We rent out battery-electric six-rotor drones to survey, inspection and police crews. A unit goes to a new crew every few days. It rides in a van between other gear, is set up on a roadside by one person, and is flown in rain. It also lands harder than it should, often on one side first. We need an aircraft that packs down without tools, that cannot be put together wrongly by a tired user, and whose most often damaged parts our own workshop can change.

Crews hang their own cameras and sensors under it. A short circuit in a customer's payload must never cut the control link.

Our landing mats and operating papers are written for the 1600 mm class, and our depots hold chargers for 50.4 V packs. Both stay.

| Need | Target or limit |
|---|---|
| Yearly volume | 100 |
| Opposite rotors, axis to axis | 1600 mm on the longest diagonal |
| Payload | 10 kg |
| Payload mounting | four M4 screws on a 50 mm circle; 8-pin A-coded M12 plug, 12 V |
| Free height under the payload mounting | at least 350 mm |
| Mass with batteries, no payload | at most 20 kg |
| Full thrust | at least 1.5 times the loaded weight |
| Hover | at least 60 min empty, 30 min with 10 kg |
| Packed size | within 1300 × 800 × 800 mm, no tools |
| Charged battery voltage | 50.4 V |
| Landing | 3 times the loaded weight, all on one side |
| Weather | steady rain |
| Payload or lamp short circuit | control link stays up |
| Making cost, with batteries | about €9,000 |

## Design

**Mass and thrust first**

Everything hangs on weight, so I start there. I carry 15 kg for the aircraft with batteries. A rough tally by assemblies comes nearer 17 kg, so I size thrust and landing loads for 27 kg loaded, or 265 N.

I plan on 76 N per rotor at 4,250 rpm. Six give 456 N, which is 1.72 times that weight. At 2,600 rpm they give 456 × (2600/4250)² = 171 N, enough to hover 17.4 kg empty.

Peak torque is 2.2 N m a rotor, so loaded hover needs 2.2 × 265/456 = 1.3 N m. A direct-drive outrunner rated at 1.4 N m covers that on paper without a gearbox to wear, but by under a tenth, so its heat in loaded hover must be measured. At 110 rpm per volt it makes 0.087 N m per ampere, so the peak draws 25 A, within a 40 A controller and a 30 A fuse.

The depot chargers fix twelve cells in series. Two 20 Ah packs give 40 Ah, of which I use 36. I estimate 31 A in empty hover, so 36/31 gives 70 minutes. One pack would save 3.4 kg and bring the current down to about 22 A, but its 18 usable Ah then last only 48 minutes and miss the target. With 10 kg aboard, current rises to about 31 × (265/171)^1.5 = 60 A, which leaves 36 minutes. The packs weigh 6.8 kg together and lie side by side under a roof hatch.

**Six arms that must pack away**

A regular hexagon with six 800 mm arms is the obvious layout. Folding all of them down is the simplest motion, but the floor stops it. The hinge pin of a level fold lies 473 mm above the ground. A corner arm measures 496 mm from its fold to the rotor, and the motor mount adds 40 mm, so it would need taller legs.

I split the job. The two side arms fold down and are shortened to 662 mm from the centre, which leaves their motor mounts about 10 mm above the floor. At 800 mm they would go well below it. The four corner arms swing 143° sideways and snap into clips at the side arms' roots. The front pair lies above those roots and the rear pair below.

Nothing in the fold latches a side arm once it hangs, and if the aircraft tipped, the arm would swing out at whoever holds it. So a yellow hook-and-loop strap stays looped on the front leg of each side. On the packed aircraft it crosses the arm just above the motor and winds twice round the rear leg, which holds the arm even with the aircraft on its side. The way across takes about 240 mm and the two turns 155 mm, so a 500 mm strap is enough. Its free end of about 410 mm can't reach the nearest propeller, 500 mm away.

A stowed arm's inboard blade runs past the side arm's root, so each motor must sit on the face of its arm that looks away from that root. The front motors therefore stand upright and the rear ones hang.

Neighbouring rotors at a side arm are now 741 mm apart. A 28 inch (711 mm) propeller leaves 30 mm between tips. Each rotor leans 3°, which moves the inboard tip 355 × sin 3° = 19 mm further from its arm.

**The fold joint**

Rental users must not be able to half-lock an arm. Two milled 7075 knuckles meet face to face, centred by a cone. A 6 mm steel pin lies on one side, and a hand lever on the other hooks over a catch pin. A sprung bolt snaps in as the lever shuts, and the lever lifts only while a thumb draws the bolt back. The catch pin is eccentric, so the workshop turns it to take up wear.

I estimate 880 N on the hook at full thrust, which is why the lever is 23 mm wide and thickens over the hook. The same pair of knuckles serves all six arms, rolled about the tube to suit each fold. That keeps the joint to two knuckle shapes and helps the cost aim.

The arms are bought carbon tubes, 35 mm outside and 33 mm inside. Where the knuckle's spigot ends, 76 N × 421 mm = 32 N m gives 36 MPa in a section of 883 mm³. The aluminium stub inboard of the fold sees 76 N × 631 mm = 48 N m at its socket, or 53 MPa. A blind rivet clocks each round joint of an arm and backs up its glue or clamp.

**Frame, hull and legs**

A load-bearing moulded hull would save parts, but it needs costly moulds and any crack grounds the aircraft. I put the load into two 2 mm plates, 35 mm apart, with the arm sockets between them. Carbon sheet would save roughly 0.15 kg a plate. Laser-cut 6061 is cheaper, and the mass limit leaves room for it.

The shells then carry no flight loads. They are vacuum-formed ABS, which suits 100 a year and the cost aim. A rubber angle fills the 1 mm seam and laps 5 mm up inside the upper shell. Six 5 mm holes drain the belly.

Four 22 mm carbon struts splay 19° to two skids. In the one-sided landing each leg on that side takes 3 × 265/2 = 400 N. At the leg socket's mouth the strut bends by 400 N × 139 mm = 56 N m, or 168 MPa. The 16.8 × 11.8 mm tenon that enters the frame's cross-beam takes 400 N × 167 mm = 67 N m, or 171 MPa. Just past the tenon's inner end the beam alone would see 400 N × 217 mm = 87 N m, or 205 MPa. At its inner screw holes, where the tenon still helps, the beam takes about 75 N m on 342 mm³, or 220 MPa, against a yield of about 275 MPa for 6061.

**Rotors**

Four nested wave washers preload the motor bearings with 120 N, more than the 76 N of thrust, so one bearing arrangement works upright and hanging.

I estimate 48 g for a blade, with its centre of mass 143 mm from the axis. At full speed it pulls 0.048 × 445² × 0.143 = 1,360 N. The pivot posts therefore enter sockets in an upper hub plate, which shares the pull by its shape. Blades are moulded in glass-filled nylon. At 1,200 a year two moulds pay, and a broken blade is a cheap spare.

**Wires and faults**

Each arm's cable runs inside its tube. Over the fold it becomes a flat lead on two nylon saddles, and a coil in the tube takes up the length that folding draws out. One board between the plates fuses each arm separately. It has two 12 V converters: one feeds only the radio, the other feeds payload and lamps behind their own fuses.

**Building and servicing it**

The roots are bonded and riveted on the bench and screwed to the lower plate. Radio and board follow, and the upper plate closes the frame. Then come the shells, legs with their straps, finished arms and clips. A propeller is balanced as a unit and comes off by four M3 screws, reached through holes in its plate. The hatch needs two thumb screws, and the upper shell lifts off without breaking a bond, once its leads are unplugged, its six screws are out and the stowage clips are unclamped from the side arms' roots.

**Check against the brief**

- **Diagonal:** met, 2 × 800 = 1600 mm.
- **Payload:** met by calculation for the plate. In the hardest landing 10 kg pulls 3 × 98.1 N, or about 295 N, which gives 90 MPa in the 2 mm payload plate, against a yield of about 275 MPa. The rubber dampers and an off-centre payload are to be tested.
- **Payload mounting and plug:** met; the four screws need nuts above the plate.
- **Free height:** met, 417 mm under the screw heads.
- **Mass:** 15 kg estimated and perhaps 17 kg, both inside 20 kg; to be weighed.
- **Thrust:** 1.72 times the weight at 27 kg; to be tested.
- **Hover:** 70 and 36 minutes estimated, but the torque above leaves little of that current for losses, so both may come near the limits. An hour empty allows 36 A and the shafts alone take 30 A, so the losses must be worked out before release; to be tested.
- **Packed size:** met, about 1160 × 690 × 700 mm with the blades straight and turned fore and aft. No tools are needed.
- **Tired user:** missed; the arms can be folded in the wrong order, and a side arm's strap can be forgotten.
- **One person:** not shown; lifting and unfolding it alone are to be tried.
- **Workshop repair:** met as drawn for propellers and legs, which come off by screws. An arm comes off at its hinge pin, but its tube is bonded to the knuckle, so both are changed together.
- **Voltage:** met, 12 × 4.2 = 50.4 V.
- **Landing:** the stresses above leave only a fifth of the yield in hand on paper; to be tested by drops.
- **Rain:** to be tested.
- **Short circuits:** the separate converters and fuses keep the radio supplied; to be tested, also with 12 V on the payload's data lines. The model shows no protection on those lines yet, and they need it.
- **Cost:** not costed; quotes must be set against the €9,000. Formed shells, laser-cut plates, bought tubes and shared knuckles serve it.

Some weak spots stay open. The first two must go before release, and the model that follows still has them. The corner arms must fold first, with the side levers shut, or a front tube strikes a lifted lever and a rear one the hanging side arm. A tired user will miss that, so each side lever must stay locked until the corner arms beside it are in their clips. Still to be worked out is a stop at each side arm's root that frees the lever's bolt only while both stowed tubes press on it, and that finds room beside the clips. A side arm is held only while its strap is fastened. If a user forgets it, the arm can still swing out when the aircraft tips, so a latch must be added that holds the hanging arm by itself. The catch pin's bearing pressure on the lever is close to where denting starts, so it needs a wear test, and the hook a steel insert if it dents. Fully loaded, the aircraft weighs 25 to 27 kg, and a crew whose permit stops at 25 kg may have to carry less than the 10 kg required. Which permits the crews hold is a question for the buyer, still unanswered.

design.py (build123d, millimetres) builds the pieces and their assembly, and ends with product, the parts list, where each made piece names the folder of its shop programs. Its other words: bodies: what moves as one, the first standing still; joins: how the copies of a body hold; joints: a tree, each at 0 in the pose drawn; stops: copies that meet at the end of a range; springs: their two ends; cables: drawn only; order: each copy with the way it comes from, and how far; show: about six seconds of the product at work; limbs: a latch, tab or flap that bends as part of its piece; carries: the load of its use; yearly: how many are made in a year; spec: the ratings, loads, sizes and flows of such a product; drives: what moves each axis; tools: tool points with their payload; balances: it walks, flies, swims or balances. Part 1 of 4:

FILE: design.py
"""Long-endurance industrial hexacopter: 1600 mm wheelbase, folding arms, 28 inch folding propellers. The nose points to -y."""

from functools import cache
from math import acos, asin, atan2, cos, degrees, hypot, radians, sin, tan

from build123d import *


# ---- Layout
WHEELBASE = 1600
SIDE_REACH = 662  # the two side arms are shorter
ARM_Z = 500  # all arm centre lines
AZIMUTHS = (0, 60, 120, 180, 240, 300)
ARM_NAMES = ("left", "rear left", "rear right", "right", "front right", "front left")
BLADE_ANGLES = (90, -30, 35, 91, -36, 33)
SIDE_FOLD_R, CORNER_FOLD_R = 237, 304  # centre to the split of a fold joint
TUBE_D, TUBE_BORE = 35, 33
BOND, TUBE_BOND = 0.1, 0.3  # on the diameter: the play of a turned seat, and the glue gap of a stock tube
RIVET_D, RIVET_HOLE, RIVET_HEAD = 3.2, 3.3, (6.7, 1.3)  # a blind rivet clocks each round joint of an arm and backs up its glue or clamp
LEAD_IN = 0.5
CLEAR = {3: 3.4, 4: 4.5}  # clearance holes
CORE = {3: 2.5, 4: 3.3}  # tap drills

# ---- Fuselage, about the arm plane
WALL, SEAM, SEAM_STRIP = 2, 1, (4, 6)  # the seam is the gap between the two shells; the width and height of the strip in it
TAB, TAB_SCREW, TAB_BOSS, TAB_Y, INSERT = (40, 15, 2.5), 8, (9, 5.5), 90, (4, 4)  # six tabs lap the seam, and take a screw each
STUB_SEAL = (0.8, 6)  # foam tape on each stub, which the shells squeeze
HALF_WIDTH, HALF_CORNER, HALF_LENGTH, CORNER_AZIMUTH = 120, 175, 255, 35  # the walls, at the crease
UPPER_LEANS, LOWER_LEANS = (9, 6, 6), (-20, -9, -8)  # side, corner and end walls
APEX_Y, APEX_Z = -119, 122
ROOF_FALL, SPINE_FALL, NOSE_FALL, TAIL_FALL = 15.6, 2.5, 17.3, 32
TAIL_Y, TAIL_Z = 109, 111
BELLY_Z, BELLY_FLAT, BELLY_RISE = -63.5, 100, 5
BELLY_DRAIN_D, FLOOR_DRAIN, END_DRAIN = 5, (86, 94), 235  # in the four corners of the floor, and in nose and tail for a tilted hull
EDGE_R, FLARE_BLEND, FLARE_PLAY = 8, 20, 0.3
SIDE_FLARE, CORNER_FLARE = (209, 2, 13, 100), (284, 8, 11, 140)  # tip, straight length, cone angle, root
GNSS_R, WHIP_R, BOSS_Z, BOSS_DRAFT, BOSS_R = 186, 241, 26.5, 8, 3.5
GNSS_BOSS_D, WHIP_BOSS_D = 25, 19
BULKHEAD_D, BULKHEAD_HOLE, BULKHEAD_L = 6, 6.5, 7  # SMA bulkhead, M6 x 0.75
OPENING = [(95.5, -115.5), (95.5, 131), (73, 160)]  # half of the battery opening
OPENING_R = 4
EAR_Y, EAR_X, EAR_TIP, EAR_ROOT, EAR_R = (-102, -34, 34, 102), 92.5, 7, 12, 3.5  # four ears stand into each side of the opening
HATCH = [(0, -122), (64, -175), (102, -128), (102, 133), (66, 180)]  # half of the hatch, in the plane of its corners
HATCH_Z, HATCH_LEAN = 90, 6
HATCH_WALL, HATCH_GAP, SEAL_IN, SEAL_OUT, SEAL_T = 1.5, 1.6, 0.5, 4.5, 2.4
HATCH_SCREW_X, HATCH_SCREW_Y = 48, 170  # two thumb screws
TONGUE_X, TONGUE_W, TONGUE_PAD, TONGUE_REACH, TONGUE_T = 42, 20, 18, 7, 2
HATCH_SLIDE, HATCH_PLAY = 10, 0.1  # it is laid on so far aft and pushed forward; the play of its tongues and hooks under the shell
RAIL_X, RAIL_Y, RAIL_FLANGE, RAIL_DEPTH = (89.5, 92.7, 95.2), (-110, 118), 1.2, 8  # the flange's edge and both faces of the web; both ends
RAIL_HOOK, RAIL_RAMP, RAIL_GAP = (-1, 8), (3, 1.2), 16.5  # a hook's tip and stem, from the middle of its ear; its ramp; the ear's way in
EYE = [(63, 79), (89, 85), (166, 64), (173, 51), (107, 50)]  # along the corner wall, and up it
EYE_R, EYE_FLANGE, EYE_FLANGE_T, EYE_PROUD, EYE_PLAY = 2, 3, 1.5, 0.3, 0.2
EYE_RIM, EYE_SUNK, EYE_BEVEL = 1.5, 1.5, 55  # the lens is sunk behind a bevelled rim
LAMP_AT, LAMP_SLANT, LAMP_PITCH, LAMP_BOARD, LAMP_POST = (121, 64), -14, 50, (60, 14), 5
BOARD_T, LAMP_R, LAMP_HOLE, LAMP_PILOT = 1.6, 2, 2.7, 1.9

# ---- Centre frame
PLATE_T, FRAME_GAP = 2, 35
DECK_Z = FRAME_GAP / 2 + PLATE_T
PLATE = [(32, -225), (107, -128), (107, 128), (32, 225)]  # half of the outline
PLATE_R = 8
STUB_D, STUB_BORE, STUB_L = 30, 27, 150
SOCKET_DEPTH, SOCKET_FLOOR, SOCKET_W, SOCKET_WAY, SOCKET_WAIST, WAIST_R = 35, 3, 46, 25, 17, 7
SOCKET_HOLES = [(SOCKET_WAIST + x, y) for x in (-12.5, 12.5) for y in (-18.5, 18.5)]
SOCKET_THREAD, SOCKET_DRILL = 10, 13
PACK, PACK_R, PACK_Y, PACK_GAP, PAD = (90, 242, 74), 6, 8, 1, (170, 20, 4)
PACK_WELL, PACK_HANDLE = (60, 80, 10), (20, 2, 7)  # the finger well in a pack's top; its handle's width, thickness and rise
STOP_LEG, STOP_T, STOP_L, STOP_PLAY = 15, 2, 60, 1.5
STOP_HOLES = [(-9, 9), (9, 9)]
STOP_Y = PACK[1] / 2 + STOP_PLAY
SPACERS = [*((x, PACK_Y + s * (STOP_Y + y)) for x, y in STOP_HOLES for s in (-1, 1)),
           *((sx * x, sy * y) for x, y in ((99, 52), (22, 213)) for sx in (-1, 1) for sy in (-1, 1))]
PAYLOAD_PITCH, PAYLOAD_PLATE, DAMPER_D, DAMPER_H = 75, 95, 15, 15
PAYLOAD_HOLES = [(x, y) for x in (-PAYLOAD_PITCH / 2, PAYLOAD_PITCH / 2) for y in (-PAYLOAD_PITCH / 2, PAYLOAD_PITCH / 2)]
PAYLOAD_POST = -BELLY_Z - WALL - DECK_Z
GIMBAL_PCD, PAYLOAD_WAY = 50, 24
PDB, PDB_POST, PDB_R, PDB_HOLE, STANDOFF_D = (84, 124), 6, 4, 3.2, 4.2
DECK_WINDOW, END_WINDOW = (92, 128), [(38, 150), (42, 165), (20, 200)]  # the board lifts out through the first
FUSE_WINDOW = [(25.5, -40), (33.5, -32), (33.5, 32), (25.5, 40)]  # half of the lower plate's window, whose edge keeps 3.7 from the fuses' live blades
PDB_Z = PDB_POST - FRAME_GAP / 2
PDB_HOLES = [(x, y) for x in (-37, 37) for y in (-57, 57)]
ARM_PLUGS = [(35, 0), (35, 26), (-35, 26), (-35, 0), (-35, -26), (35, -26)]  # XT30 sockets; the plus pin lies toward +y
SIGNAL_PLUGS = [(36, -13), (36, 39), (-36, 39), (-36, -13), (-36, -39), (36, -39)]
FUSE_X, FUSE_PITCH, FUSE_SLOT = 28.5, 8, (3.5, 2)  # a mini blade fuse beside each XT30
FUSE_BODY, FUSE_BLADE = (3.8, 10.9, 8.8), (0.8, 2.8, 7.5)  # ISO 8820-3, type F
FEED_Y, FEED_PITCH, TERMINAL, TERMINAL_HOLE, TERMINAL_PINS, TERMINAL_PIN = 51, 17, (10, 10, 7), 5.3, 4.435, 1.85  # REDCUBE 74655095, M5
LUG_PALM, LUG_BARREL, LUG_L = (9.5, 1.7), (5.5, 9), 23
GNSS_PLUG, BUS_PLUG, RADIO_PLUG, PAYLOAD_PLUG = (0, 39), (19, -57), (-21, -57), (0, -48)
LAMP_PLUGS = {1: (25, -48), -1: (-25, -48)}
PLUG_HOLE, SMALL_PLUG_H = 1.8, 3.6
CABLE_D, CORE_R, ARM_CORES = 7, 1.6, ((2.4, 30), (2.4, 150), (1.8, 270))  # plus, minus and signal pair: diameter, and angle round the cable's axis
COIL_X, COIL_R, COIL_PITCH, COIL_TURNS = 110, 12, 66, 3  # the cable is heat-set to a helix in each arm tube, which draws it back as the arm opens
BUNG_D, BUNG_T, BUNG_X, BUNG_SLIT = 24.2, 5, -35, 0.5  # it holds the cable on the axis behind each fold
FLAT_LEAD = (3, 8)  # from the bung to the helix the cable has no jacket: its cores lie side by side in a flat sleeve, so thick and so wide
XT30, XT30_PITCH, MR30, MR30_PITCH = (10.2, 5.2, 14), 5, (12, 5.2, 16), 3.5  # mated pairs
STRAP_Y, STRAP_W, STRAP_T = 77, 20, 1.2
XT90_AT, XT90, XT90_FLANGE, XT90_SCREWS, XT90_PITCH = (30, 152), (21, 10), (42, 12, 4), 33, 11
XT90_BELOW, XT90_ABOVE, XT90_PLUG, XT90_GRIP, PACK_LEAD_Z = 12, 10, 18, 0.04, 50
PILOT_BOX, PILOT_Y, PILOT_PAD = (44, 62, 22), -172, 3
RADIO_BOX, RADIO_Y = (56, 44, 20), -94
RADIO_PORT, RADIO_PORT_AT = (4, 4), (8, 13)  # two MMCX sockets face the deck's window: diameter and length; their x and height
ANTENNA_SOCKET, ANTENNA_ELBOW, ANTENNA_THREAD = (38, -126), 8, 11  # an SMA socket in the deck for each whip, which a hand reaches by the hatch
ANTENNA_PLUG, ANTENNA_TAIL, COAX_D = (8, 8, 5), (4, 16), 1.8  # an SMA plug's flats, nut and thread; its crimp's diameter and top
GNSS_BOX, GNSS_Y = (44, 40, 16), 183
PMU_BOX, PMU_AT, PMU_SCREWS, PMU_LEAD_Z = (28, 32, 31), (25, 112), 20, -9.5  # one for each pack, hung under the deck
DECK_WAY, PAYLOAD_SOCKET, PAYLOAD_SOCKET_D, PAYLOAD_TAIL = (43, 172), (-40, -74), 16, 19
DECK_WAYS = [(sx * DECK_WAY[0], sy * DECK_WAY[1]) for sx, sy in ((1, 1), (1, -1), (-1, -1))]
DECK_GROMMET, MOTOR_GROMMET = (16, 12, 19, 2), (10, 7, 14, 1.5)  # hole, bore, flange and panel

# ---- Fold joint: x along the arm from the split, the hinge at -z, the lock at +z
COLLAR_D, ROOT_COLLAR, ARM_COLLAR, SPIGOT_L = 37, 20, 40, 35
KNUCKLE_BORE, KNUCKLE_ROOM, KNUCKLE_WEB = 23, 30, 5
STUB_RIVET_X, TUBE_RIVET_X = -45, 60
CONE_D, CONE_H = 29, 2
# A guide in each knuckle has a round saddle, over which the flat lead bends at 3.8 times its thickness and passes clear of all metal
SADDLE_R, SADDLE_Z, SADDLE_W, SADDLE_GAP = 10, -5, FLAT_LEAD[1] + 3, 0.5
ROOT_SADDLE, ARM_SADDLE = -CONE_H - SADDLE_GAP - SADDLE_R, SADDLE_R - CONE_H
GUIDE_PLAY, GUIDE_END, GUIDE_KEY, GUIDE_KEY_END = 0.2, 11, 3, -12  # a rib in a notch of the bore clocks each guide
HINGE_E, LUG_R, LUG_TOP, LUG_W, HINGE_W, FORK_W, FORK_PLAY, GUSSET, KEEL_R = 27, 6.5, 5.7, 10, 13, 25, 0.2, 18, 5.5
PIN_D, PIN_PLAY, PIN_HEAD, PIN_GROOVE, BUSH_D, BUSH_L = 6, 0.04, (9, 1.5), (4, 0.75), 8, 6
DOWEL_D, DOWEL_HEAD = 5, (8, 1.2)  # the lever's pin, which takes the same E-clip
LEVER_PIVOT, CATCH = (-6, 25.5), (20, 26.5)  # the catch lies 1 past the lever's dead centre
CATCH_D, CATCH_END, CATCH_L, CATCH_PLAY, CATCH_THROW, CATCH_SLOT = 7, 6, 25, 0.03, 0.3, 1  # the catch pin's ends are eccentric to its journal
CATCH_SEAT, CATCH_LUG, SET_SCREW_L = (CATCH[0], CATCH[1] - CATCH_THROW), (14, 32), 6
LOCK_TOP, LEVER_W, LEVER_UNDER, LEVER_TOP, CHEEK_Z = 31, 23, 31.5, 34, 21
LEVER_HEEL, CHEEK_X, NUB_X, LEVER_TIP, LEVER_R, HOOK_W, LEVER_PLAY = -18, (-11.5, 52), (70, 76), 88, 2.7, 7, 0.4
HUMP_X, HUMP_Z = (-6, 12, 25, 31), 38  # the lever's back rises over the hook, which carries 880 N at full thrust
LEVER_LIFT, HEEL_STOP_Z = 17, 27.5
SPRING_X, SPRING_SEAT, SPRING_D, SPRING_WIRE, SPRING_FREE, SPRING_HOLE, SPRING_CUP = -14.5, 19.5, 4.6, 0.7, 15.5, 5, 0.8
SPRING_SLIDE = 2  # the cup is a slot, along which the spring's end slides as the lever lifts
# The safety bolt slides in the lever, and its nose snaps under a ledge of the arm knuckle
BOLT_X, BOLT_Z, BOLT_NOSE, BOLT_PLAY, BOLT_TRAVEL, CHANNEL_END, CHANNEL_R = (32.5, 43.5), 19.2, (30, 22.9), 0.1, 2.8, 47.5, 1.6
LEDGE_X, LEDGE_Z = 29.5, (18.7, 23.2)
KNOB_X, KNOB_SHOULDER, KNOB_HEAD, KNOB_THREAD = 35.5, (4, 6), (7, 3), 7
KNOB_Z = LEVER_TOP + BOLT_PLAY - KNOB_SHOULDER[1]
BOLT_SPRING_AT, BOLT_SPRING_WIRE, BOLT_SPRING_FREE = (38.5, 0, 25), 0.5, 11.5
CLIP_X, CLIP_Z, CLIP_W, CLIP_T, CLIP_PLAY, CLIP_HOOK, CLIP_LIP, YOKE_L = -9, 58, 20, 4, 0.1, 52, 24, 8
CLIP_BACK, CLIP_HEEL, CLIP_PILOT, CLIP_SCREW, CLIP_SPRING = -TUBE_D / 2 - CLIP_PLAY - CLIP_T, -17, 12, (-13, 4.5), 7.1
YOKE_POST, YOKE_RING, YOKE_WEB = (8, 39, 20), 41, (28, 33)
YOKE_SPLIT, YOKE_EAR, YOKE_SCREW_Y, YOKE_TONGUE, TAPPING_HOLE, TAPPING_PILOT = 1, (50, 8), 21, (8, 3, 6), 3.2, 2.3
SIDE_FOLD = 86.9  # the motor mount then lies against the skid

# ---- Motor pod: x outward from the rotor axis, z from the arm's centre line
CANT = 3  # each rotor leans so far from its arm, which leaves the blades 29 to flap in
DISH_D, DISH_BORE, DISH_BOTTOM, DISH_FLOOR, DISH_TOP = 79, 76, -11, -8.5, 7
CLAMP_D, CLAMP_FLATS, CLAMP_MOUTH, CLAMP_END, CLAMP_NECK, CLAMP_KEEL, MOUNT_R = 39, 38, -96, -62, -41, 14, 6.5
CLAMP_LUG_Z, CLAMP_LUG_L, CLAMP_SCREWS, CLAMP_SCREW_Z, SLIT, SLIT_END = -26.5, 20, (-91, -81), -23, 2, -68
MOUNT_RIVET_X = -79
RAMPS = (-56, -60, -44)  # where the top and the bottom ramp start, and where both end
POD_WAY, POD_WAY_Z, LEAD_SLEEVE, ESC_T = 11.8, 1, (12, CABLE_D, 25), 3  # an XT30 passes the way
POD_PLUG, POD_SIGNAL, PHASE_PLUG = (-21, -2), (-21, 6.5), (8, 29)  # where the leads enter the controller's sockets
NECK_ROOM, NECK_END = 28, -56
DRAIN_D, DRAINS = 2, ((0, -7.4), (135, 4.5))  # angle and level: the lowest place of an upright and of a hanging dish
MOTOR_PCD, POST_D, POST_TOP, POST_SINK = 36, 10, 5.5, (7.5, 6.5)  # four M4
DISH_RECESSES = ((45, 0.7), (18, 1.5))  # two steps in the dish's outer face: diameter and depth
BASE_HUB_D, STATOR_BORE, STATOR_Z, STATOR_D, STATOR_H, COIL_H, SLOTS = 44, 30, 12, 68, 12, 2, 36
PHASE_R, PHASE_ANGLE, PHASE_BUNCH, PHASE_D = 29.2, -90, 1.8, 3  # where the three phase leads leave the motor
BEARING, BEARING_RING, BEARING_Z, BEARING_SHOULDER = (10, 22, 6), 13.8, (7, 19), 19  # 6900
TOWER_TOP = BEARING_Z[1] + BEARING[2]
PRELOAD_RING = (21.6, 17.8, 0.3, 1.2)  # wave spring on the lower bearing: outside, bore, sheet and working height
PRELOAD_RINGS = 4  # nested, they push with 120 N, so full thrust still leaves 47 N on the upper bearing and its shoulder
PRELOAD_SEAT = BEARING_Z[0] + BEARING[2] + PRELOAD_RING[3] + (PRELOAD_RINGS - 1) * PRELOAD_RING[2]
BELL_D, BELL_Z, BELL_TOP, BELL_ROOF, BELL_EDGE = 78, 11, 30, 28.5, 1
VENTS, VENT_CUTTER, VENT_R, VENT_H, VANE_W, VANE_Z, FAN_R = 6, 50, 34.5, 3.5, 2, 26.5, 3.2  # the roof is a fan; its slots also drain a hanging motor
MAGNET_D, MAGNET_BORE, MAGNET_Z, POLES, BELL_LEDGE = 75, 68.8, (STATOR_Z, STATOR_Z + STATOR_H), 42, 72
SEAT_D, SEAT_Z, SLEEVE_D = 28, 31.5, 13.5
BEARING_BOND, SHAFT_PRESS, MAGNET_BOND = 0.03, 0.04, 0.05
SHAFT_HEAD, SHAFT_END, SHAFT_THREAD, SHAFT_DRILL, SHAFT_WASHER = 13, 7.8, 9, 12, (12, 4.3, 1.6)
HUB_PCD, HUB_T, HUB_W, PIVOT_R, PIVOT_D, PIVOT_THREAD = 20, 3, 18, 22, 8, 4  # four M3
HUB_PLAY, PIVOT_ROOT_R = 0.03, 0.5  # the play of the shaft's head in the hub, and of a post in the plate; the fillet at a post's root
PIVOT_SOCKET, PIVOT_LEAD_IN = 2.5, 0.3  # each post enters the hub plate, which so takes a blade's pull by its shape
HUB_PLATE_T, HUB_PLATE_D, HUB_PLATE_HOLE, HUB_ACCESS, HUB_BLEND = 4.5, 30, 8, 6, 5  # the hub screws and their driver pass the plate
BLADE_WASHER, ROOT_D, ROOT_T, ROOT_EDGE = (8.4, 16, 1.6), 24, 8, 0.5
DISC, DISC_H, SHIM_T = (16, 8.2, 0.4), 0.6, 0.3  # two disc springs under a shim, each pressed 0.3 of its 0.5
SHIM_Z = SEAT_Z + HUB_T + 2 * DISC_H
BLADE_Z = SHIM_Z + SHIM_T + BLADE_WASHER[2] + ROOT_T / 2
HUB_TOP = BLADE_Z + ROOT_T / 2 + BLADE_WASHER[2]
PROP_D = 711  # 28 x 9.2 inch
# span from the pivot; leading edge y, z; trailing edge y, z; thickness; lands at both edges
BLADE = [(2, 11, 0, -11, 0, 6.8, 5, 5), (14, 12, 0.3, -13, -0.3, 6.6, 4, 4), (42, 14, 4, -38, -10, 4.5, 1.6, 1.2), (100, 13, 6, -33, -6, 4.4, 1.2, 0.9),
         (180, 11.5, 8, -25, 0.5, 3.5, 1.1, 0.9), (260, 9.5, 10, -17, 6, 2.6, 1, 0.9), (PROP_D / 2 - PIVOT_R, 7, 12, -10, 10.2, 1.8, 1, 0.9)]
FLUTE_W, FLUTE_Y, FLUTE_X, BLADE_WEB = 1.8, (2.7, 8.1), (6, 38), 2.6  # shallow flutes along the pull core out both faces of the root
BLADE_FOLD = [(-118, 144), (-119, 139)]  # above an upright motor, and below a hanging one

# ---- Landing gear: z up the strut, x toward the middle of the aircraft
TRACK, SKID_D, SKID_BORE, SKID_L = 534, 18, 16, 476
FOOT_D, FOOT_BORE, FOOT_L = 36, 17.4, 102  # the foam is stretched over the skid
STRUT_Y, STRUT_D, STRUT_BORE, SPLAY = 96, 22, 20, 19
GRIP = 0.1  # the play of an open clamp on the largest tube
ARM_STRAP_D, ARM_STRAP_Z = 35, 48  # wound up on each front strut, above its tee; on the packed aircraft it ties the side arm to both struts
CUP_D, PINCH_W, PINCH_REACH, PINCH_X, PINCH_L, PINCH_R = 26, 14, 20.5, 16.5, 20, 4.5
SAW_D, SAW_X, SAW_END, SPOT_D = 40, 27.5, 16, 8  # the slitting saw leaves its arc at the end of a slit
TEE_L, TEE_RING, TEE_FLOOR, TEE_TOP, TEE_LUG, TEE_SCREW = 36, 23, 12, 46, (19, 6), (15, 13)
TEE_GUSSET, TEE_BLEND, TEE_EAR_GAP = (4, 34), 6.5, 16  # a gusset's width and top
LEG_MOUTH, LEG_DEPTH, LEG_NECK = 426, 34, 37
BEAM, BEAM_L, LEG_SCREWS_X, TENON_X, TENON_PLAY = (20, 15, 1.5), 200, (57, 88), 50, 0.2
BEAM_Z = -DECK_Z - BEAM[1] / 2
NOTCH_X, NOTCH_W, NOTCH_R, NOTCH_TOP = 98, 29, 4.5, -19

LOW, HIGH = (Align.CENTER, Align.CENTER, Align.MIN), (Align.CENTER, Align.CENTER, Align.MAX)


# ---- Places that follow from the sizes
def polar(r, angle, z=0):
    return Vector(r * cos(radians(angle)), r * sin(radians(angle)), z)


def is_side(azimuth):
    return azimuth % 180 == 0


def is_rear(azimuth):
    return 0 < azimuth < 180


def reach(azimuth):
    return SIDE_REACH if is_side(azimuth) else WHEELBASE / 2


def fold_r(azimuth):
    return SIDE_FOLD_R if is_side(azimuth) else CORNER_FOLD_R


def stub_r(azimuth):
    return fold_r(azimuth) - ROOT_COLLAR - STUB_L


def on_arm(azimuth, r, roll=0):
    return Location((0, 0, ARM_Z), (0, 0, azimuth)) * Location((r, 0, 0), (roll, 0, 0))


def stowage():
    """The front left arm folds back and up into its clip: the lean of its pin, the angle, the way the tube then points and the way the clip opens."""
    along, across = polar(1, AZIMUTHS[-1]), polar(1, AZIMUTHS[-1] + 90)
    to_clip = Vector(SIDE_FOLD_R + CLIP_X, 0, CLIP_Z) - along * CORNER_FOLD_R
    lean = atan2(CLIP_Z, to_clip.dot(across))
    hinge_side = across * cos(lean) + Vector(0, 0, sin(lean))
    u, w = to_clip.dot(along), to_clip.dot(hinge_side) - HINGE_E
    angle = atan2(w, u) + asin(HINGE_E / hypot(u, w))
    return degrees(lean), degrees(angle), along * cos(angle) + hinge_side * sin(angle), along * sin(angle) - hinge_side * cos(angle)


PIN_LEAN, CORNER_FOLD, STOWED, CLIP_OPENS = stowage()
ROLLS = (0, PIN_LEAN - 90, 90 - PIN_LEAN, 0, -90 - PIN_LEAN, 90 + PIN_LEAN)
CLIP_PLANE = Plane((CLIP_X, 0, CLIP_Z), x_dir=CLIP_OPENS, z_dir=-STOWED)
SOCKET_SCREWS = [tuple((on_arm(a, stub_r(a)) * Pos(x, y)).position)[:2] for a in AZIMUTHS for x, y in SOCKET_HOLES]
LEG_SCREWS = [(s * x, y) for s in (1, -1) for y in (-STRUT_Y, STRUT_Y) for x in LEG_SCREWS_X]
SOCKET_RIVETS = [tuple(polar(stub_r(a) + SOCKET_WAIST, a))[:2] for a in AZIMUTHS]
XT90_HOLES = [(s * XT90_AT[0] + d * XT90_SCREWS / 2, XT90_AT[1]) for s in (-1, 1) for d in (-1, 1)]
PMU_HOLES = [(s * PMU_AT[0], PMU_AT[1] + d * PMU_SCREWS / 2) for s in (-1, 1) for d in (-1, 1)]
FEEDS = [(s, d, (s + d / 2) * FEED_PITCH) for s in (-1, 1) for d in (-1, 1)]  # a lead's pack, its pole and its terminal's x; both packs have plus toward +x
FUSES = [(FUSE_X if x > 0 else -FUSE_X, y) for x, y in ARM_PLUGS]
BELLY_DRAINS = [*((sx * FLOOR_DRAIN[0], sy * FLOOR_DRAIN[1], BELLY_Z) for sx in (-1, 1) for sy in (-1, 1)),
                *((0, s * END_DRAIN, BELLY_Z + (END_DRAIN - BELLY_FLAT) * tan(radians(BELLY_RISE))) for s in (-1, 1))]
ANTENNA_SOCKETS = [(s * ANTENNA_SOCKET[0], ANTENNA_SOCKET[1]) for s in (-1, 1)]
TUBE_AXIS = Rot(0, -CANT, 0)  # the arm, as seen from its pod
LEGS = [Location((s * TRACK / 2, y, FOOT_D / 2), (0, 0, 90 + 90 * s)) * Rot(0, SPLAY, 0) for s in (1, -1) for y in (-STRUT_Y, STRUT_Y)]


def facet(point, azimuth, rise):
    """A face of the fuselage, whose normal looks toward azimuth and rises so many degrees; its x runs level."""
    return Plane(point, x_dir=polar(1, azimuth + 90), z_dir=polar(cos(radians(rise)), azimuth, sin(radians(rise))))


def walls(side, corner, end):
    return [*(facet(polar(HALF_WIDTH, a), a, side) for a in (0, 180)),
            *(facet(polar(HALF_CORNER, a), a, corner) for a in (CORNER_AZIMUTH, 180 - CORNER_AZIMUTH, 180 + CORNER_AZIMUTH, -CORNER_AZIMUTH)),
            *(facet(polar(HALF_LENGTH, a), a, end) for a in (90, 270))]


APEX = (0, APEX_Y, APEX_Z)
ROOFS = [facet(APEX, a, 90 - ROOF_FALL) for a in (0, 180)]
TAIL_DECK = facet((0, TAIL_Y, TAIL_Z), 90, 90 - TAIL_FALL)
UPPER_FACETS = [*walls(*UPPER_LEANS), *ROOFS, facet(APEX, 90, 90 - SPINE_FALL), facet(APEX, 270, 90 - NOSE_FALL), TAIL_DECK, facet((0, 0, -90), 0, -90)]
LOWER_FACETS = [*walls(*LOWER_LEANS), facet((0, 0, BELLY_Z), 0, -90), *(facet(polar(BELLY_FLAT, a, BELLY_Z), a, BELLY_RISE - 90) for a in (90, 270)),
                facet((0, 0, 90), 0, 90)]
EYE_WALLS = {1: facet(polar(HALF_CORNER, -CORNER_AZIMUTH), -CORNER_AZIMUTH, UPPER_LEANS[1]),
             -1: facet(polar(HALF_CORNER, 180 + CORNER_AZIMUTH), 180 + CORNER_AZIMUTH, UPPER_LEANS[1])}
HATCH_SCREWS = [Plane(TAIL_DECK.from_local_coords((s * HATCH_SCREW_X, (TAIL_Y - HATCH_SCREW_Y) / cos(radians(TAIL_FALL)), 0)), x_dir=(1, 0, 0),
                      z_dir=TAIL_DECK.z_dir) for s in (-1, 1)]
HATCH_PLANE = Plane((0, 0, HATCH_Z), x_dir=(1, 0, 0), z_dir=(0, sin(radians(HATCH_LEAN)), cos(radians(HATCH_LEAN))))
TAB_SEATS = [*(Location(facet(polar(HALF_WIDTH, a), a, LOWER_LEANS[0])) * Pos(s * TAB_Y, -TAB_SCREW) for a in (0, 180) for s in (-1, 1)),
             *(Location(facet(polar(HALF_LENGTH, a), a, LOWER_LEANS[2])) * Pos(0, -TAB_SCREW) for a in (90, 270))]
ANTENNAS = [(GNSS_R, 0, GNSS_BOSS_D), (GNSS_R, 180, GNSS_BOSS_D), (WHIP_R, 240, WHIP_BOSS_D), (WHIP_R, 300, WHIP_BOSS_D)]


# ---- Sketches and bodies that several pieces share
def outline(points, radius=0):
    """A polygon; radius rounds all its corners, and a third number in a point rounds that one."""
    area = sum(a[0] * b[1] - a[1] * b[0] for a, b in zip(points, [*points[1:], points[0]]))
    with BuildSketch() as sketch:
        Polygon(*[p[:2] for p in points[:: 1 if area > 0 else -1]], align=None)
        for x, y, *own in points:
            if r := own[0] if own else radius:
                fillet(sketch.vertices().sort_by_distance((x, y, 0))[0], r)
    return sketch.sketch


def both_sides(half):
    return [*half, *((-x, *rest) for x, *rest in half[::-1] if x)]


def keeled(d, keels, radius):
    """A round section with flat keels, given as (width, reach along y), blended in."""
    with BuildSketch() as sketch:
        with Locations(Rot(0, 0, 90)):
            Circle(d / 2)
        for width, far in keels:
            with Locations((0, far / 2)):
                Rectangle(width, abs(far))
        fillet(sketch.vertices().filter_by(lambda v: abs(hypot(v.X, v.Y) - d / 2) < 1e-4 and abs(v.X) > 1), radius)
    return sketch.sketch


def turned(points):
    """A body of revolution about z, from (diameter, z) points."""
    return Solid.revolve(Face(Wire.make_polygon([(d / 2, 0, z) for d, z in points])), 360, Axis.Z)


def rod(d, start, end):
    way = Vector(end) - Vector(start)
    return Solid.make_cylinder(d / 2, way.length, Plane(start, z_dir=way))


def rivet_hole(place, radius):
    """Through one wall of a tube, along the z of a place on its axis."""
    return place * rod(RIVET_HOLE, (0, 0, 0), (0, 0, radius + 1))


def tangent(point, centre, radius, turn):
    """Where a line from point touches a circle."""
    x, y = point[0] - centre[0], point[1] - centre[1]
    angle = atan2(y, x) + turn * acos(radius / hypot(x, y))
    return centre[0] + radius * cos(angle), centre[1] + radius * sin(angle)


@cache
def hull(upper, inset):
    """The faceted body with rounded edges, inset from the outer face."""
    body = Solid.make_box(700, 700, 700, Plane((-350, -350, -350)))
    for plane in UPPER_FACETS if upper else LOWER_FACETS:
        body = body.split(plane.offset(-EDGE_R), keep=Keep.BOTTOM)
    with BuildPart() as rounded:
        add(body)
        offset(amount=EDGE_R - inset, kind=Kind.ARC)
    return rounded.solid()


def flare(azimuth, inset):
    tip, straight, angle, root = SIDE_FLARE if is_side(azimuth) else CORNER_FLARE
    d, end = TUBE_D - 2 * inset, tip - FLARE_PLAY + 3 * inset
    cone = turned([(0, root), (d + 2 * (tip - straight - root) * tan(radians(angle)), root), (d, tip - straight), (d, end), (0, end)])
    return Rot(0, 0, azimuth) * Rot(0, 90, 0) * Rot(0, 0, 180) * cone


def antenna_boss(d, inset):
    top, height = d / 2 - inset, BOSS_Z - inset - 10
    with BuildPart() as boss:
        Cone(top + height * tan(radians(BOSS_DRAFT)), top, height, align=HIGH)
        fillet(boss.edges().group_by(Axis.Z)[-1], BOSS_R - inset)
    return boss.part


@cache
def skin(upper, inset):
    """The body with its six arm roots blended in, and on top the antenna bosses."""
    flares = [flare(a, inset) for a in AZIMUTHS]
    with BuildPart() as body:
        add([hull(upper, inset), *flares])
        fillet(new_edges(hull(upper, inset), *flares, combined=body.part), FLARE_BLEND + inset)
        for r, azimuth, d in ANTENNAS if upper else []:
            add(Pos(polar(r, azimuth, BOSS_Z - inset)) * Rot(0, 0, azimuth + 180) * antenna_boss(d, inset))
    return body.solid()


def opening():
    """The battery opening, with the ears that the hatch's rails hook under."""
    front, *rear = OPENING
    ear = [(front[0], -EAR_ROOT / 2, EAR_R), (EAR_X, -EAR_TIP / 2, 1), (EAR_X, EAR_TIP / 2, 1), (front[0], EAR_ROOT / 2, EAR_R)]
    return Plane.XY.offset(50) * outline(both_sides([front, *((x, y + along, r) for y in EAR_Y for x, along, r in ear), *rear]), OPENING_R)


def round_opening(grow):
    with BuildSketch(Plane.XY.offset(50)) as sketch:
        add(outline(both_sides(OPENING), OPENING_R))
        offset(amount=grow)
    return sketch.sketch


def hatch_outline():
    return outline(both_sides(HATCH), 5)


def roof_z(x, y):
    return min(plane.origin.Z - plane.z_dir.dot(Vector(x, y, plane.origin.Z) - plane.origin) / plane.z_dir.Z for plane in UPPER_FACETS[:-1])


def flare_ends():
    """A line across the end of each arm root, with the waste on its left as seen from above."""
    tips = [((SIDE_FLARE if is_side(a) else CORNER_FLARE)[0] - FLARE_PLAY, a) for a in AZIMUTHS]
    return [(polar(r, a) + polar(TUBE_D, a + 90), polar(r, a) - polar(TUBE_D, a + 90)) for r, a in tips]


def eye_outline(side, grow=0):
    with BuildSketch() as sketch:
        add(outline([(-side * u, v) for u, v in EYE], EYE_R))
        if grow:
            offset(amount=grow)
    return sketch.sketch


def lamp_place(side):
    return Location((-side * LAMP_AT[0], LAMP_AT[1], -WALL - EYE_FLANGE_T), (0, 0, -side * LAMP_SLANT))


def make_upper_shell():
    with BuildPart() as shell:
        add(skin(True, 0))
        add(skin(True, WALL), mode=Mode.SUBTRACT)
        split(bisect_by=Plane.XY.offset(SEAM / 2), keep=Keep.TOP)
        extrude(opening(), amount=100, dir=(0, 0, 1), mode=Mode.SUBTRACT)
        for side, wall in EYE_WALLS.items():
            extrude(wall * eye_outline(side), amount=2 * WALL, both=True, mode=Mode.SUBTRACT)
        with Locations(*[polar(r, a, BOSS_Z) for r, a, _ in ANTENNAS]):
            Cylinder(BULKHEAD_HOLE / 2, 4 * WALL, mode=Mode.SUBTRACT)
        with Locations(*HATCH_SCREWS):
            Cylinder(CLEAR[4] / 2, 4 * WALL, mode=Mode.SUBTRACT)
    return shell.part


def leg_notches():  # they also air the hull
    with BuildSketch(Plane.XY.offset(NOTCH_TOP)) as sketch:
        with GridLocations(2 * NOTCH_X + NOTCH_W, 2 * STRUT_Y, 2, 2):
            RectangleRounded(NOTCH_W, NOTCH_W, NOTCH_R)
    return sketch.sketch


def make_lower_shell():
    with BuildPart() as shell:
        add(skin(False, 0))
        add(skin(False, WALL), mode=Mode.SUBTRACT)
        split(bisect_by=Plane.XY.offset(-SEAM / 2), keep=Keep.BOTTOM)
        extrude(leg_notches(), amount=BELLY_Z, mode=Mode.SUBTRACT)
        with Locations(*[(x, y, BELLY_Z) for x, y in PAYLOAD_HOLES]):
            Cylinder(CLEAR[4] / 2, 4 * WALL, mode=Mode.SUBTRACT)
        with Locations((*PAYLOAD_SOCKET, BELLY_Z)):
            Cylinder(PAYLOAD_SOCKET_D / 2 + 0.25, 4 * WALL, mode=Mode.SUBTRACT)
        with Locations(*TAB_SEATS):
            Cylinder(CLEAR[3] / 2, 4 * WALL, mode=Mode.SUBTRACT)
        with Locations(*BELLY_DRAINS):
            Cylinder(BELLY_DRAIN_D / 2, 4 * WALL, mode=Mode.SUBTRACT)
    return shell.part


def crease(inset):
    """The fuselage's plan at the seam, inset from the outer face."""
    side, _, corner, *_ = (wall.offset(-inset) for wall in walls(0, 0, 0))
    quarter, tail = [], Axis((0, HALF_LENGTH - inset, 0), (1, 0, 0)).intersect(corner)
    for azimuth, way, wall in ((AZIMUTHS[0], 1, side), (AZIMUTHS[1], -1, side), (AZIMUTHS[1], 1, corner)):
        tip, straight, angle, _ = SIDE_FLARE if is_side(azimuth) else CORNER_FLARE
        end, neck = (polar(r, azimuth) + polar(TUBE_D / 2 - inset, azimuth + 90 * way) for r in (tip - FLARE_PLAY, tip - straight))
        root = Axis(neck, polar(1, azimuth - way * angle)).intersect(wall)
        quarter += [(end.X, end.Y), (neck.X, neck.Y), (root.X, root.Y, FLARE_BLEND + inset)][::way]
    quarter.append((tail.X, tail.Y, EDGE_R - inset))
    return outline(both_sides([*((x, -y, *own) for x, y, *own in quarter[::-1]), *quarter]))


@cache
def seam_strips():
    """A rubber angle on the lower shell's rim: its foot fills the seam and its lip laps the upper shell from inside, so rain runs out again."""
    wide, high = SEAM_STRIP
    with BuildPart() as strips:
        extrude(crease(0), amount=SEAM / 2, both=True)
        extrude(crease(wide - SEAM), amount=high - SEAM / 2, dir=(0, 0, 1))
        extrude(crease(wide), amount=high, both=True, mode=Mode.SUBTRACT)
        with PolarLocations(CORNER_FOLD_R / 2, len(AZIMUTHS)):  # cut off at the stubs
            Box(CORNER_FOLD_R, STUB_D + 2 * STUB_SEAL[0], 2 * high, mode=Mode.SUBTRACT)
        with Locations(*TAB_SEATS), Locations((0, TAB_SCREW, -WALL)):  # and notched for the tabs
            Box(TAB[0] + 1, 2 * TAB[1], TAB[1], align=HIGH, mode=Mode.SUBTRACT)
    return strips.solids()


def seam_strip(azimuth):
    length = seam_strips().sort_by_distance(polar(HALF_CORNER, azimuth))[0]
    with BuildPart() as strip:
        add(length)
    return strip.part


def seam_tab(bend):
    """Its upper leg is glued inside the upper shell; the lower one leads the lower shell on and carries the insert for its screw."""
    (length, leg, thick), half = TAB, tan(radians(bend / 2))
    corner, up, inward = Vector(TAB_SCREW - WALL * half, -WALL), polar(1, -bend), polar(thick, -90 - bend)
    section = [corner + (-leg, -1), corner + (2 - leg, 0), corner, corner + up * leg, corner + up * leg + inward, corner - (thick * half, thick),
               corner - (leg, thick)]
    with BuildPart() as tab:
        extrude(Plane.YZ * outline([(p.X, p.Y) for p in section]), amount=length / 2, both=True)
        with Locations((0, 0, -WALL)):
            Cylinder(TAB_BOSS[0] / 2, TAB_BOSS[1], align=HIGH)
        Hole(INSERT[0] / 2)
    return tab.part


def make_side_tab():
    return seam_tab(UPPER_LEANS[0] - LOWER_LEANS[0])


def make_end_tab():
    return seam_tab(UPPER_LEANS[2] - LOWER_LEANS[2])


def make_hatch():
    with BuildPart() as hatch:
        add(hull(True, -HATCH_GAP - HATCH_WALL))
        add(hull(True, -HATCH_GAP), mode=Mode.SUBTRACT)
        extrude(HATCH_PLANE * hatch_outline(), amount=40, both=True, mode=Mode.INTERSECT)
        with Locations(*HATCH_SCREWS):
            Cylinder(CLEAR[4] / 2, 6 * WALL, mode=Mode.SUBTRACT)
    return hatch.part


def make_hatch_seal():  # foam tape, which the hatch squeezes by a third
    with BuildPart() as seal:
        extrude(round_opening(SEAL_OUT), amount=100)
        extrude(round_opening(SEAL_IN), amount=100, mode=Mode.SUBTRACT)
        add(hull(True, -SEAL_T), mode=Mode.INTERSECT)
        add(hull(True, 0), mode=Mode.SUBTRACT)
    return seal.part


def make_hatch_tongue():  # hooks under the front edge of the opening
    drop = HATCH_GAP + WALL + HATCH_PLAY
    with BuildPart() as tongue:
        extrude(Plane.YZ * outline([(1, 0), (TONGUE_PAD, 0), (TONGUE_PAD, -drop - TONGUE_T), (-TONGUE_REACH, -drop - TONGUE_T), (-TONGUE_REACH, -drop - 0.8),
                                    (3 - TONGUE_REACH, -drop), (1, -drop)]), amount=TONGUE_W / 2, both=True)
    return tongue.part


def make_left_hatch_rail():  # as the hatch slides forward, four ramped hooks run under the shell's ears and draw its edge down on the seal
    (edge, inner, outer), (front, back), (tip, stem), (ramp, rise) = RAIL_X, RAIL_Y, RAIL_HOOK, RAIL_RAMP
    flange, hook, foot = HATCH_GAP - RAIL_FLANGE, -WALL - HATCH_PLAY, HATCH_GAP - RAIL_DEPTH  # levels over the roof
    corners = [(edge, HATCH_GAP), (outer, HATCH_GAP), (outer, foot), (inner, foot), (inner, flange), (edge, flange)]
    slot = [(tip - RAIL_GAP, foot - 1), (tip - RAIL_GAP, flange), (stem, flange), (stem, hook), (tip + ramp, hook), (tip, hook - rise), (tip, foot - 1)]
    with BuildPart() as rail:
        extrude(Plane.XZ.offset(-front) * outline([(x, roof_z(x, 0) + level / cos(radians(ROOF_FALL))) for x, level in corners]), amount=back - front,
                dir=(0, 1, 0))
        with BuildSketch(Plane((inner, 0, roof_z(inner, 0)), x_dir=(0, 1, 0), z_dir=-ROOFS[0].y_dir)), Locations(*[(y, 0) for y in EAR_Y]):
            add(outline(slot))
        extrude(amount=RAIL_DEPTH, both=True, mode=Mode.SUBTRACT)
    return rail.part


def make_right_hatch_rail():
    left = make_left_hatch_rail()
    with BuildPart() as rail:
        add(left)
        mirror(about=Plane.YZ, mode=Mode.REPLACE)
    return rail.part


def eye_lens(side):
    with BuildPart() as lens:
        extrude(Plane.XY.offset(-WALL) * eye_outline(side, EYE_FLANGE), amount=EYE_FLANGE_T, dir=(0, 0, -1))
        extrude(Plane.XY.offset(-WALL) * eye_outline(side, -EYE_PLAY), amount=WALL + EYE_PROUD, dir=(0, 0, 1))
        with BuildSketch(Plane.XY.offset(EYE_PROUD)):
            add(outline([(-side * u, v) for u, v in EYE]))
            offset(amount=-EYE_RIM, kind=Kind.INTERSECTION)
        extrude(amount=-EYE_SUNK, taper=EYE_BEVEL, mode=Mode.SUBTRACT)
        with Locations(lamp_place(side)), GridLocations(LAMP_PITCH, 0, 2, 1):  # posts for the lamp board
            Cylinder(3, LAMP_POST, align=HIGH)
        with Locations(lamp_place(side) * Pos(0, 0, 1)), GridLocations(LAMP_PITCH, 0, 2, 1):
            Cylinder(LAMP_PILOT / 2, LAMP_POST + 1, align=HIGH, mode=Mode.SUBTRACT)
    return lens.part


def make_left_eye_lens():
    return eye_lens(1)


def make_right_eye_lens():
    return eye_lens(-1)


def make_lamp_board():
    with BuildPart() as board:
        with BuildSketch():
            RectangleRounded(*LAMP_BOARD, LAMP_R)
            with GridLocations(LAMP_PITCH, 0, 2, 1):
                Circle(LAMP_HOLE / 2, mode=Mode.SUBTRACT)
        extrude(amount=BOARD_T)
    return board.part


# ---- Centre frame
def make_lower_plate():
    end_window, fuse_window = outline(both_sides(END_WINDOW), 6), outline(both_sides(FUSE_WINDOW), 4)
    with BuildPart() as plate:
        with BuildSketch():
            add(outline(both_sides(PLATE), PLATE_R))
            with Locations(*SOCKET_SCREWS, *SPACERS, *PAYLOAD_HOLES, *LEG_SCREWS):
                Circle(CLEAR[4] / 2, mode=Mode.SUBTRACT)
            with Locations(*PDB_HOLES):
                Circle(STANDOFF_D / 2, mode=Mode.SUBTRACT)
            with Locations(PAYLOAD_SOCKET):
                Circle(DECK_GROMMET[0] / 2, mode=Mode.SUBTRACT)
            add(fuse_window, mode=Mode.SUBTRACT)
            with GridLocations(146, 106, 2, 2):
                RectangleRounded(32, 42, 8, mode=Mode.SUBTRACT)
            with PolarLocations(0, 2):
                add(end_window, mode=Mode.SUBTRACT)
        extrude(amount=PLATE_T)
    return plate.part


def make_upper_plate():
    with BuildPart() as plate:
        with BuildSketch():
            add(outline(both_sides(PLATE), PLATE_R))
            with Locations(*SOCKET_SCREWS, *SPACERS):
                Circle(CLEAR[4] / 2, mode=Mode.SUBTRACT)
            with Locations(*LEG_SCREWS):  # for the driver
                Circle(4.5, mode=Mode.SUBTRACT)
            with Locations(*SOCKET_RIVETS):  # for their heads
                Circle(4, mode=Mode.SUBTRACT)
            with Locations(*XT90_HOLES, *PMU_HOLES):
                Circle(CLEAR[3] / 2, mode=Mode.SUBTRACT)
            with Locations(*[(s * XT90_AT[0], XT90_AT[1]) for s in (-1, 1)]):
                RectangleRounded(XT90[0] + 0.6, XT90[1] + 0.6, 1, mode=Mode.SUBTRACT)
            with Locations(*DECK_WAYS):
                Circle(DECK_GROMMET[0] / 2, mode=Mode.SUBTRACT)
            with Locations(*ANTENNA_SOCKETS):
                Circle(BULKHEAD_HOLE / 2, mode=Mode.SUBTRACT)
            RectangleRounded(*DECK_WINDOW, 6, mode=Mode.SUBTRACT)
            with GridLocations(2 * PACK[0] + PACK_GAP + STRAP_T, 2 * STRAP_Y, 2, 2):
                SlotOverall(STRAP_W + 4, 3, rotation=90, mode=Mode.SUBTRACT)
        extrude(amount=PLATE_T)
    return plate.part


def make_root_socket():
    back, core, bore = -SOCKET_FLOOR, FRAME_GAP / 2, STUB_D + TUBE_BOND
    with BuildPart() as socket:
        with BuildSketch():
            with Locations(((SOCKET_DEPTH + back) / 2, 0)):
                RectangleRounded(SOCKET_DEPTH - back, SOCKET_W, 3)
            with Locations((SOCKET_WAIST, 0)), GridLocations(0, 2 * (core + WAIST_R), 1, 2):
                Circle(WAIST_R, mode=Mode.SUBTRACT)
        extrude(amount=core, both=True)
        add(Rot(0, 90, 0) * turned([(0, back), (SOCKET_WAY, back), (SOCKET_WAY, 0), (bore, 0), (bore, SOCKET_DEPTH - LEAD_IN),
                                    (bore + 2 * LEAD_IN, SOCKET_DEPTH), (0, SOCKET_DEPTH)]), mode=Mode.SUBTRACT)
        add(rivet_hole(Pos(SOCKET_WAIST, 0, 0), core), mode=Mode.SUBTRACT)
        for up in (-1, 1):
            for d, depth in ((4, SOCKET_THREAD), (CORE[4], SOCKET_DRILL)):
                add([rod(d, (x, y, up * core), (x, y, up * (core - depth))) for x, y in SOCKET_HOLES], mode=Mode.SUBTRACT)
    return socket.part


def tube(d, bore, length):
    with BuildPart() as piece:
        with BuildSketch():
            Circle(d / 2)
            Circle(bore / 2, mode=Mode.SUBTRACT)
        extrude(amount=length)
    return piece.part


def riveted_tube(d, bore, length, holes):
    with BuildPart() as piece:
        add(tube(d, bore, length))
        add([rivet_hole(place, d / 2) for place in holes], mode=Mode.SUBTRACT)
    return piece.part


def tube_hole(along, roll):
    """A place on a tube's axis whose z is rolled so far from the lock's side of the arm."""
    return Rot(0, -90, 0) * Location((along, 0, 0), (roll, 0, 0))


def stub_holes():  # one for the knuckle, and one for the socket at each arm's roll
    return [tube_hole(STUB_L + ROOT_COLLAR + STUB_RIVET_X, 0), *(tube_hole(SOCKET_WAIST, -roll) for roll in sorted(set(ROLLS)))]


def make_stub_tube():
    return riveted_tube(STUB_D, STUB_BORE, STUB_L, stub_holes())

def make_gear_beam():
    wide, high, wall = BEAM
    with BuildPart() as beam:
        with BuildSketch(Plane.YZ):
            Rectangle(wide, high)
            Rectangle(wide - 2 * wall, high - 2 * wall, mode=Mode.SUBTRACT)
        extrude(amount=BEAM_L / 2, both=True)
        with Locations(*[(s * x, 0, 0) for s in (-1, 1) for x in LEG_SCREWS_X]):
            Hole(CLEAR[4] / 2)
    return beam.part


def make_battery_stop():
    with BuildPart() as stop:
        extrude(Plane.YZ * outline([(0, 0), (STOP_LEG, 0), (STOP_LEG, STOP_T), (STOP_T, STOP_T), (STOP_T, STOP_LEG), (0, STOP_LEG)]), amount=STOP_L / 2,
                both=True)
        with Locations(*STOP_HOLES):
            Hole(CLEAR[4] / 2)
    return stop.part


def make_battery_pad():
    with BuildPart() as pad:
        with BuildSketch():
            RectangleRounded(PAD[0], PAD[1], 4)
        extrude(amount=PAD[2])
    return pad.part


def make_payload_plate():
    with BuildPart() as plate:
        with BuildSketch():
            RectangleRounded(PAYLOAD_PLATE, PAYLOAD_PLATE, 10)
            Circle(PAYLOAD_WAY / 2, mode=Mode.SUBTRACT)
            with Locations(*PAYLOAD_HOLES):
                Circle(CLEAR[4] / 2, mode=Mode.SUBTRACT)
            with PolarLocations(GIMBAL_PCD / 2, 4):
                Circle(CLEAR[4] / 2, mode=Mode.SUBTRACT)
        extrude(amount=PLATE_T)
    return plate.part


def make_distribution_board():
    with BuildPart() as board:
        with BuildSketch():
            RectangleRounded(*PDB, PDB_R)
            with Locations(*PDB_HOLES):
                Circle(PDB_HOLE / 2, mode=Mode.SUBTRACT)
            with Locations(*[(x, FEED_Y) for *_, x in FEEDS]):
                Circle(TERMINAL_HOLE / 2, mode=Mode.SUBTRACT)
                with GridLocations(TERMINAL_PINS, TERMINAL_PINS, 3, 3):
                    Circle(TERMINAL_PIN / 2, mode=Mode.SUBTRACT)
            with Locations(*ARM_PLUGS), GridLocations(0, XT30_PITCH, 1, 2):
                Circle(PLUG_HOLE / 2, mode=Mode.SUBTRACT)
            with Locations(*FUSES), GridLocations(0, FUSE_PITCH, 1, 2):
                SlotOverall(*FUSE_SLOT, rotation=90, mode=Mode.SUBTRACT)
        extrude(amount=BOARD_T)
    return board.part


# ---- Fold joint
def collar_section(hinge_width=None):
    hinge = [(hinge_width, -HINGE_E - LUG_R - 1)] if hinge_width else []
    with BuildSketch() as sketch:
        add(keeled(COLLAR_D, [*hinge, (LUG_W, LOCK_TOP + 1)], KEEL_R))
        Rectangle(TUBE_D, 4 * COLLAR_D, mode=Mode.INTERSECT)  # a flat on each side
    return sketch.sketch


def knuckle_side(end, lock, radius=0):
    """A knuckle seen along its pin: the hinge's eye with its gusset, which ends at x = end, and from there the collar and the lock's lug."""
    way, foot = 1 if end > 0 else -1, (end, -COLLAR_D / 2)
    with BuildSketch() as sketch:
        with Locations(Location((0, -HINGE_E), 90)):
            Circle(LUG_R)
        with Locations((0, LUG_TOP - HINGE_E)):
            Rectangle(2 * LUG_R, LUG_R, align=(Align.CENTER, Align.MIN), mode=Mode.SUBTRACT)
        add(outline([(0, -HINGE_E), tangent(foot, (0, -HINGE_E), LUG_R, -way), (*foot, radius), *lock]))
    return sketch.sketch


def spigot(d, start, way):
    end = start + way * SPIGOT_L
    return Rot(0, 90, 0) * turned([(0, start), (d, start), (d, end - way * LEAD_IN), (d - 2 * LEAD_IN, end), (0, end)])


def guide_key(d, start, end):
    """A cable guide's rib, or its notch, on the hinge's side of a knuckle's bore."""
    return rod(d, (start, 0, -KNUCKLE_BORE / 2), (end, 0, -KNUCKLE_BORE / 2))


def make_root_knuckle():
    lock = [(-ROOT_COLLAR, HEEL_STOP_Z), (LEVER_PIVOT[0] - 1, LOCK_TOP), (-2, LOCK_TOP), (0, LOCK_TOP - 2)]
    seat = CONE_D + BOND
    with BuildPart() as knuckle:
        extrude(Plane.YZ.offset(-ROOT_COLLAR) * collar_section(HINGE_W), amount=ROOT_COLLAR + LUG_R + 1, dir=(1, 0, 0))
        extrude(Plane.XZ * knuckle_side(-ROOT_COLLAR, lock), amount=COLLAR_D, both=True, mode=Mode.INTERSECT)
        add(spigot(STUB_BORE - TUBE_BOND, -ROOT_COLLAR, -1))
        add(rivet_hole(Pos(STUB_RIVET_X, 0, 0), STUB_BORE / 2), mode=Mode.SUBTRACT)
        add(Rot(0, 90, 0) * turned([(0, 0), (seat, 0), (KNUCKLE_BORE, (KNUCKLE_BORE - seat) / 2), (KNUCKLE_BORE, -ROOT_COLLAR - SPIGOT_L),
                                    (0, -ROOT_COLLAR - SPIGOT_L)]), mode=Mode.SUBTRACT)
        add(guide_key(GUIDE_KEY, GUIDE_KEY_END, 0), mode=Mode.SUBTRACT)
        with BuildSketch(Plane.XZ):
            with Locations((0, -HINGE_E)):
                Circle(BUSH_D / 2)
            with Locations(LEVER_PIVOT):
                Circle(DOWEL_D / 2)
        extrude(amount=LUG_W, both=True, mode=Mode.SUBTRACT)
        with Locations((SPRING_X, 0, SPRING_SEAT)):
            Cylinder(SPRING_HOLE / 2, LOCK_TOP, align=LOW, mode=Mode.SUBTRACT)
    return knuckle.part


def make_arm_knuckle():
    half, end, (front, back) = COLLAR_D / 2, ARM_COLLAR + SPIGOT_L, CATCH_LUG
    lock = [(ARM_COLLAR, -half), (ARM_COLLAR, half), (back, half, LUG_R), (back, LOCK_TOP, 1.5), (front, LOCK_TOP), (0, CHEEK_Z + 2)]
    with BuildPart() as knuckle:
        extrude(Plane.YZ.offset(-LUG_R - 1) * collar_section(FORK_W), amount=GUSSET + LUG_R + 1, dir=(1, 0, 0))
        extrude(Plane.YZ.offset(GUSSET) * collar_section(), amount=ARM_COLLAR - GUSSET, dir=(1, 0, 0))  # round below, to clear a stowed arm
        extrude(Plane.XZ * knuckle_side(GUSSET, lock, LUG_R), amount=COLLAR_D, both=True, mode=Mode.INTERSECT)
        with Locations((0, 0, -COLLAR_D / 2)):
            Box(4 * ARM_COLLAR, HINGE_W + FORK_PLAY, HINGE_E, align=HIGH, mode=Mode.SUBTRACT)
        with Locations((LEDGE_X, 0, LEDGE_Z[0])):  # the notch for the safety bolt
            Box(ARM_COLLAR, COLLAR_D, LEDGE_Z[1] - LEDGE_Z[0], align=(Align.MIN, Align.CENTER, Align.MIN), mode=Mode.SUBTRACT)
        add(spigot(TUBE_BORE - TUBE_BOND, ARM_COLLAR, 1))
        add(rivet_hole(Pos(TUBE_RIVET_X, 0, 0), TUBE_BORE / 2), mode=Mode.SUBTRACT)
        add(Rot(0, 90, 0) * turned([(0, 0), (CONE_D, 0), (CONE_D - 2 * CONE_H, -CONE_H), (0, -CONE_H)]))  # centres the two faces
        add(Rot(0, 90, 0) * turned([(0, -CONE_H), (KNUCKLE_BORE + 2 * LEAD_IN, -CONE_H), (KNUCKLE_BORE, LEAD_IN - CONE_H), (KNUCKLE_BORE, KNUCKLE_WEB),
                                    (KNUCKLE_ROOM, KNUCKLE_WEB), (KNUCKLE_ROOM, end), (0, end)]), mode=Mode.SUBTRACT)
        add(guide_key(GUIDE_KEY, -CONE_H, KNUCKLE_WEB), mode=Mode.SUBTRACT)
        with BuildSketch(Plane.XZ):
            with Locations((0, -HINGE_E)):
                Circle(PIN_D / 2)
            with Locations(CATCH_SEAT):
                Circle(CATCH_D / 2)
        extrude(amount=FORK_W, both=True, mode=Mode.SUBTRACT)
        add(rod(3, (CATCH_SEAT[0], 0, CATCH_SEAT[1]), (back + 1, 0, CATCH_SEAT[1])), mode=Mode.SUBTRACT)  # for the set screw
    return knuckle.part


def make_catch_pin():  # turning it by its slot takes up the lock's play, and the set screw keeps it so
    with BuildPart() as pin:
        Cylinder((CATCH_D - CATCH_PLAY) / 2, LUG_W)
        with Locations((0, -CATCH_THROW, 0)):
            Cylinder(CATCH_END / 2, CATCH_L)
        with Locations((0, -CATCH_THROW, CATCH_L / 2)):
            Box(CATCH_SLOT, CATCH_D, CATCH_SLOT, align=HIGH, mode=Mode.SUBTRACT)
    return pin.part


def make_cable_bung():  # slit to take the cable, and squeezed shut on it in the root knuckle
    with BuildPart() as bung:
        with BuildSketch():
            Circle(BUNG_D / 2)
            Circle(CABLE_D / 2, mode=Mode.SUBTRACT)
            Rectangle(BUNG_D, BUNG_SLIT, align=(Align.MIN, Align.CENTER), mode=Mode.SUBTRACT)
        extrude(amount=BUNG_T)
    return bung.part


def cable_saddle(profile, saddle_x, rib):
    """A plug for a knuckle's bore, with an open channel whose floor is the saddle; an XT30 passes over it."""
    with BuildPart() as guide:
        add(Rot(0, 90, 0) * turned([(0, profile[0][1]), *profile, (0, profile[-1][1])]))
        with BuildSketch(Plane.XZ), Locations((saddle_x, SADDLE_Z)):
            Rectangle(4 * SADDLE_R, KNUCKLE_ROOM, align=(Align.CENTER, Align.MIN))
            Circle(SADDLE_R, mode=Mode.SUBTRACT)
        extrude(amount=SADDLE_W / 2, both=True, mode=Mode.SUBTRACT)
        add(guide_key(GUIDE_KEY - GUIDE_PLAY, *rib))
    return guide.part


def make_root_cable_guide():  # its rib stops on the floor of its notch, and the bung lies behind it
    d, back, front = KNUCKLE_BORE - GUIDE_PLAY, BUNG_X + BUNG_T, ROOT_SADDLE + SADDLE_R
    return cable_saddle([(d - 2 * LEAD_IN, back), (d, back + LEAD_IN), (d, front)], ROOT_SADDLE, (GUIDE_KEY_END, front))


def make_cable_guide():  # its shoulder stops on the arm knuckle's web, and the lead slides over it as the arm folds
    neck, body = KNUCKLE_BORE - GUIDE_PLAY, KNUCKLE_ROOM - 2 * GUIDE_PLAY
    return cable_saddle([(neck - 2 * LEAD_IN, -CONE_H), (neck, LEAD_IN - CONE_H), (neck, KNUCKLE_WEB), (body, KNUCKLE_WEB), (body, GUIDE_END)], ARM_SADDLE,
                        (0, KNUCKLE_WEB))


def pin_profile(hole, grip, head, groove):
    """A headed pin from its tip to its top, with the groove for an E-clip."""
    d, start, end = hole - PIN_PLAY, grip + 0.1, grip + 0.1 + groove[1]
    return [(d - 0.8, end + 1.5), (d, end + 1.1), (d, end), (groove[0], end), (groove[0], start), (d, start), (d, 0), (head[0], 0), (head[0], -head[1])]


HINGE_PIN, LEVER_PIN = pin_profile(PIN_D, FORK_W, PIN_HEAD, PIN_GROOVE), pin_profile(DOWEL_D, LEVER_W, DOWEL_HEAD, PIN_GROOVE)


def headed_pin(points):
    with BuildPart() as pin:
        add(turned([(0, points[0][1]), *points, (0, points[-1][1])]))
    return pin.part


def make_hinge_pin():
    return headed_pin(HINGE_PIN)


def make_lever_pin():
    return headed_pin(LEVER_PIN)
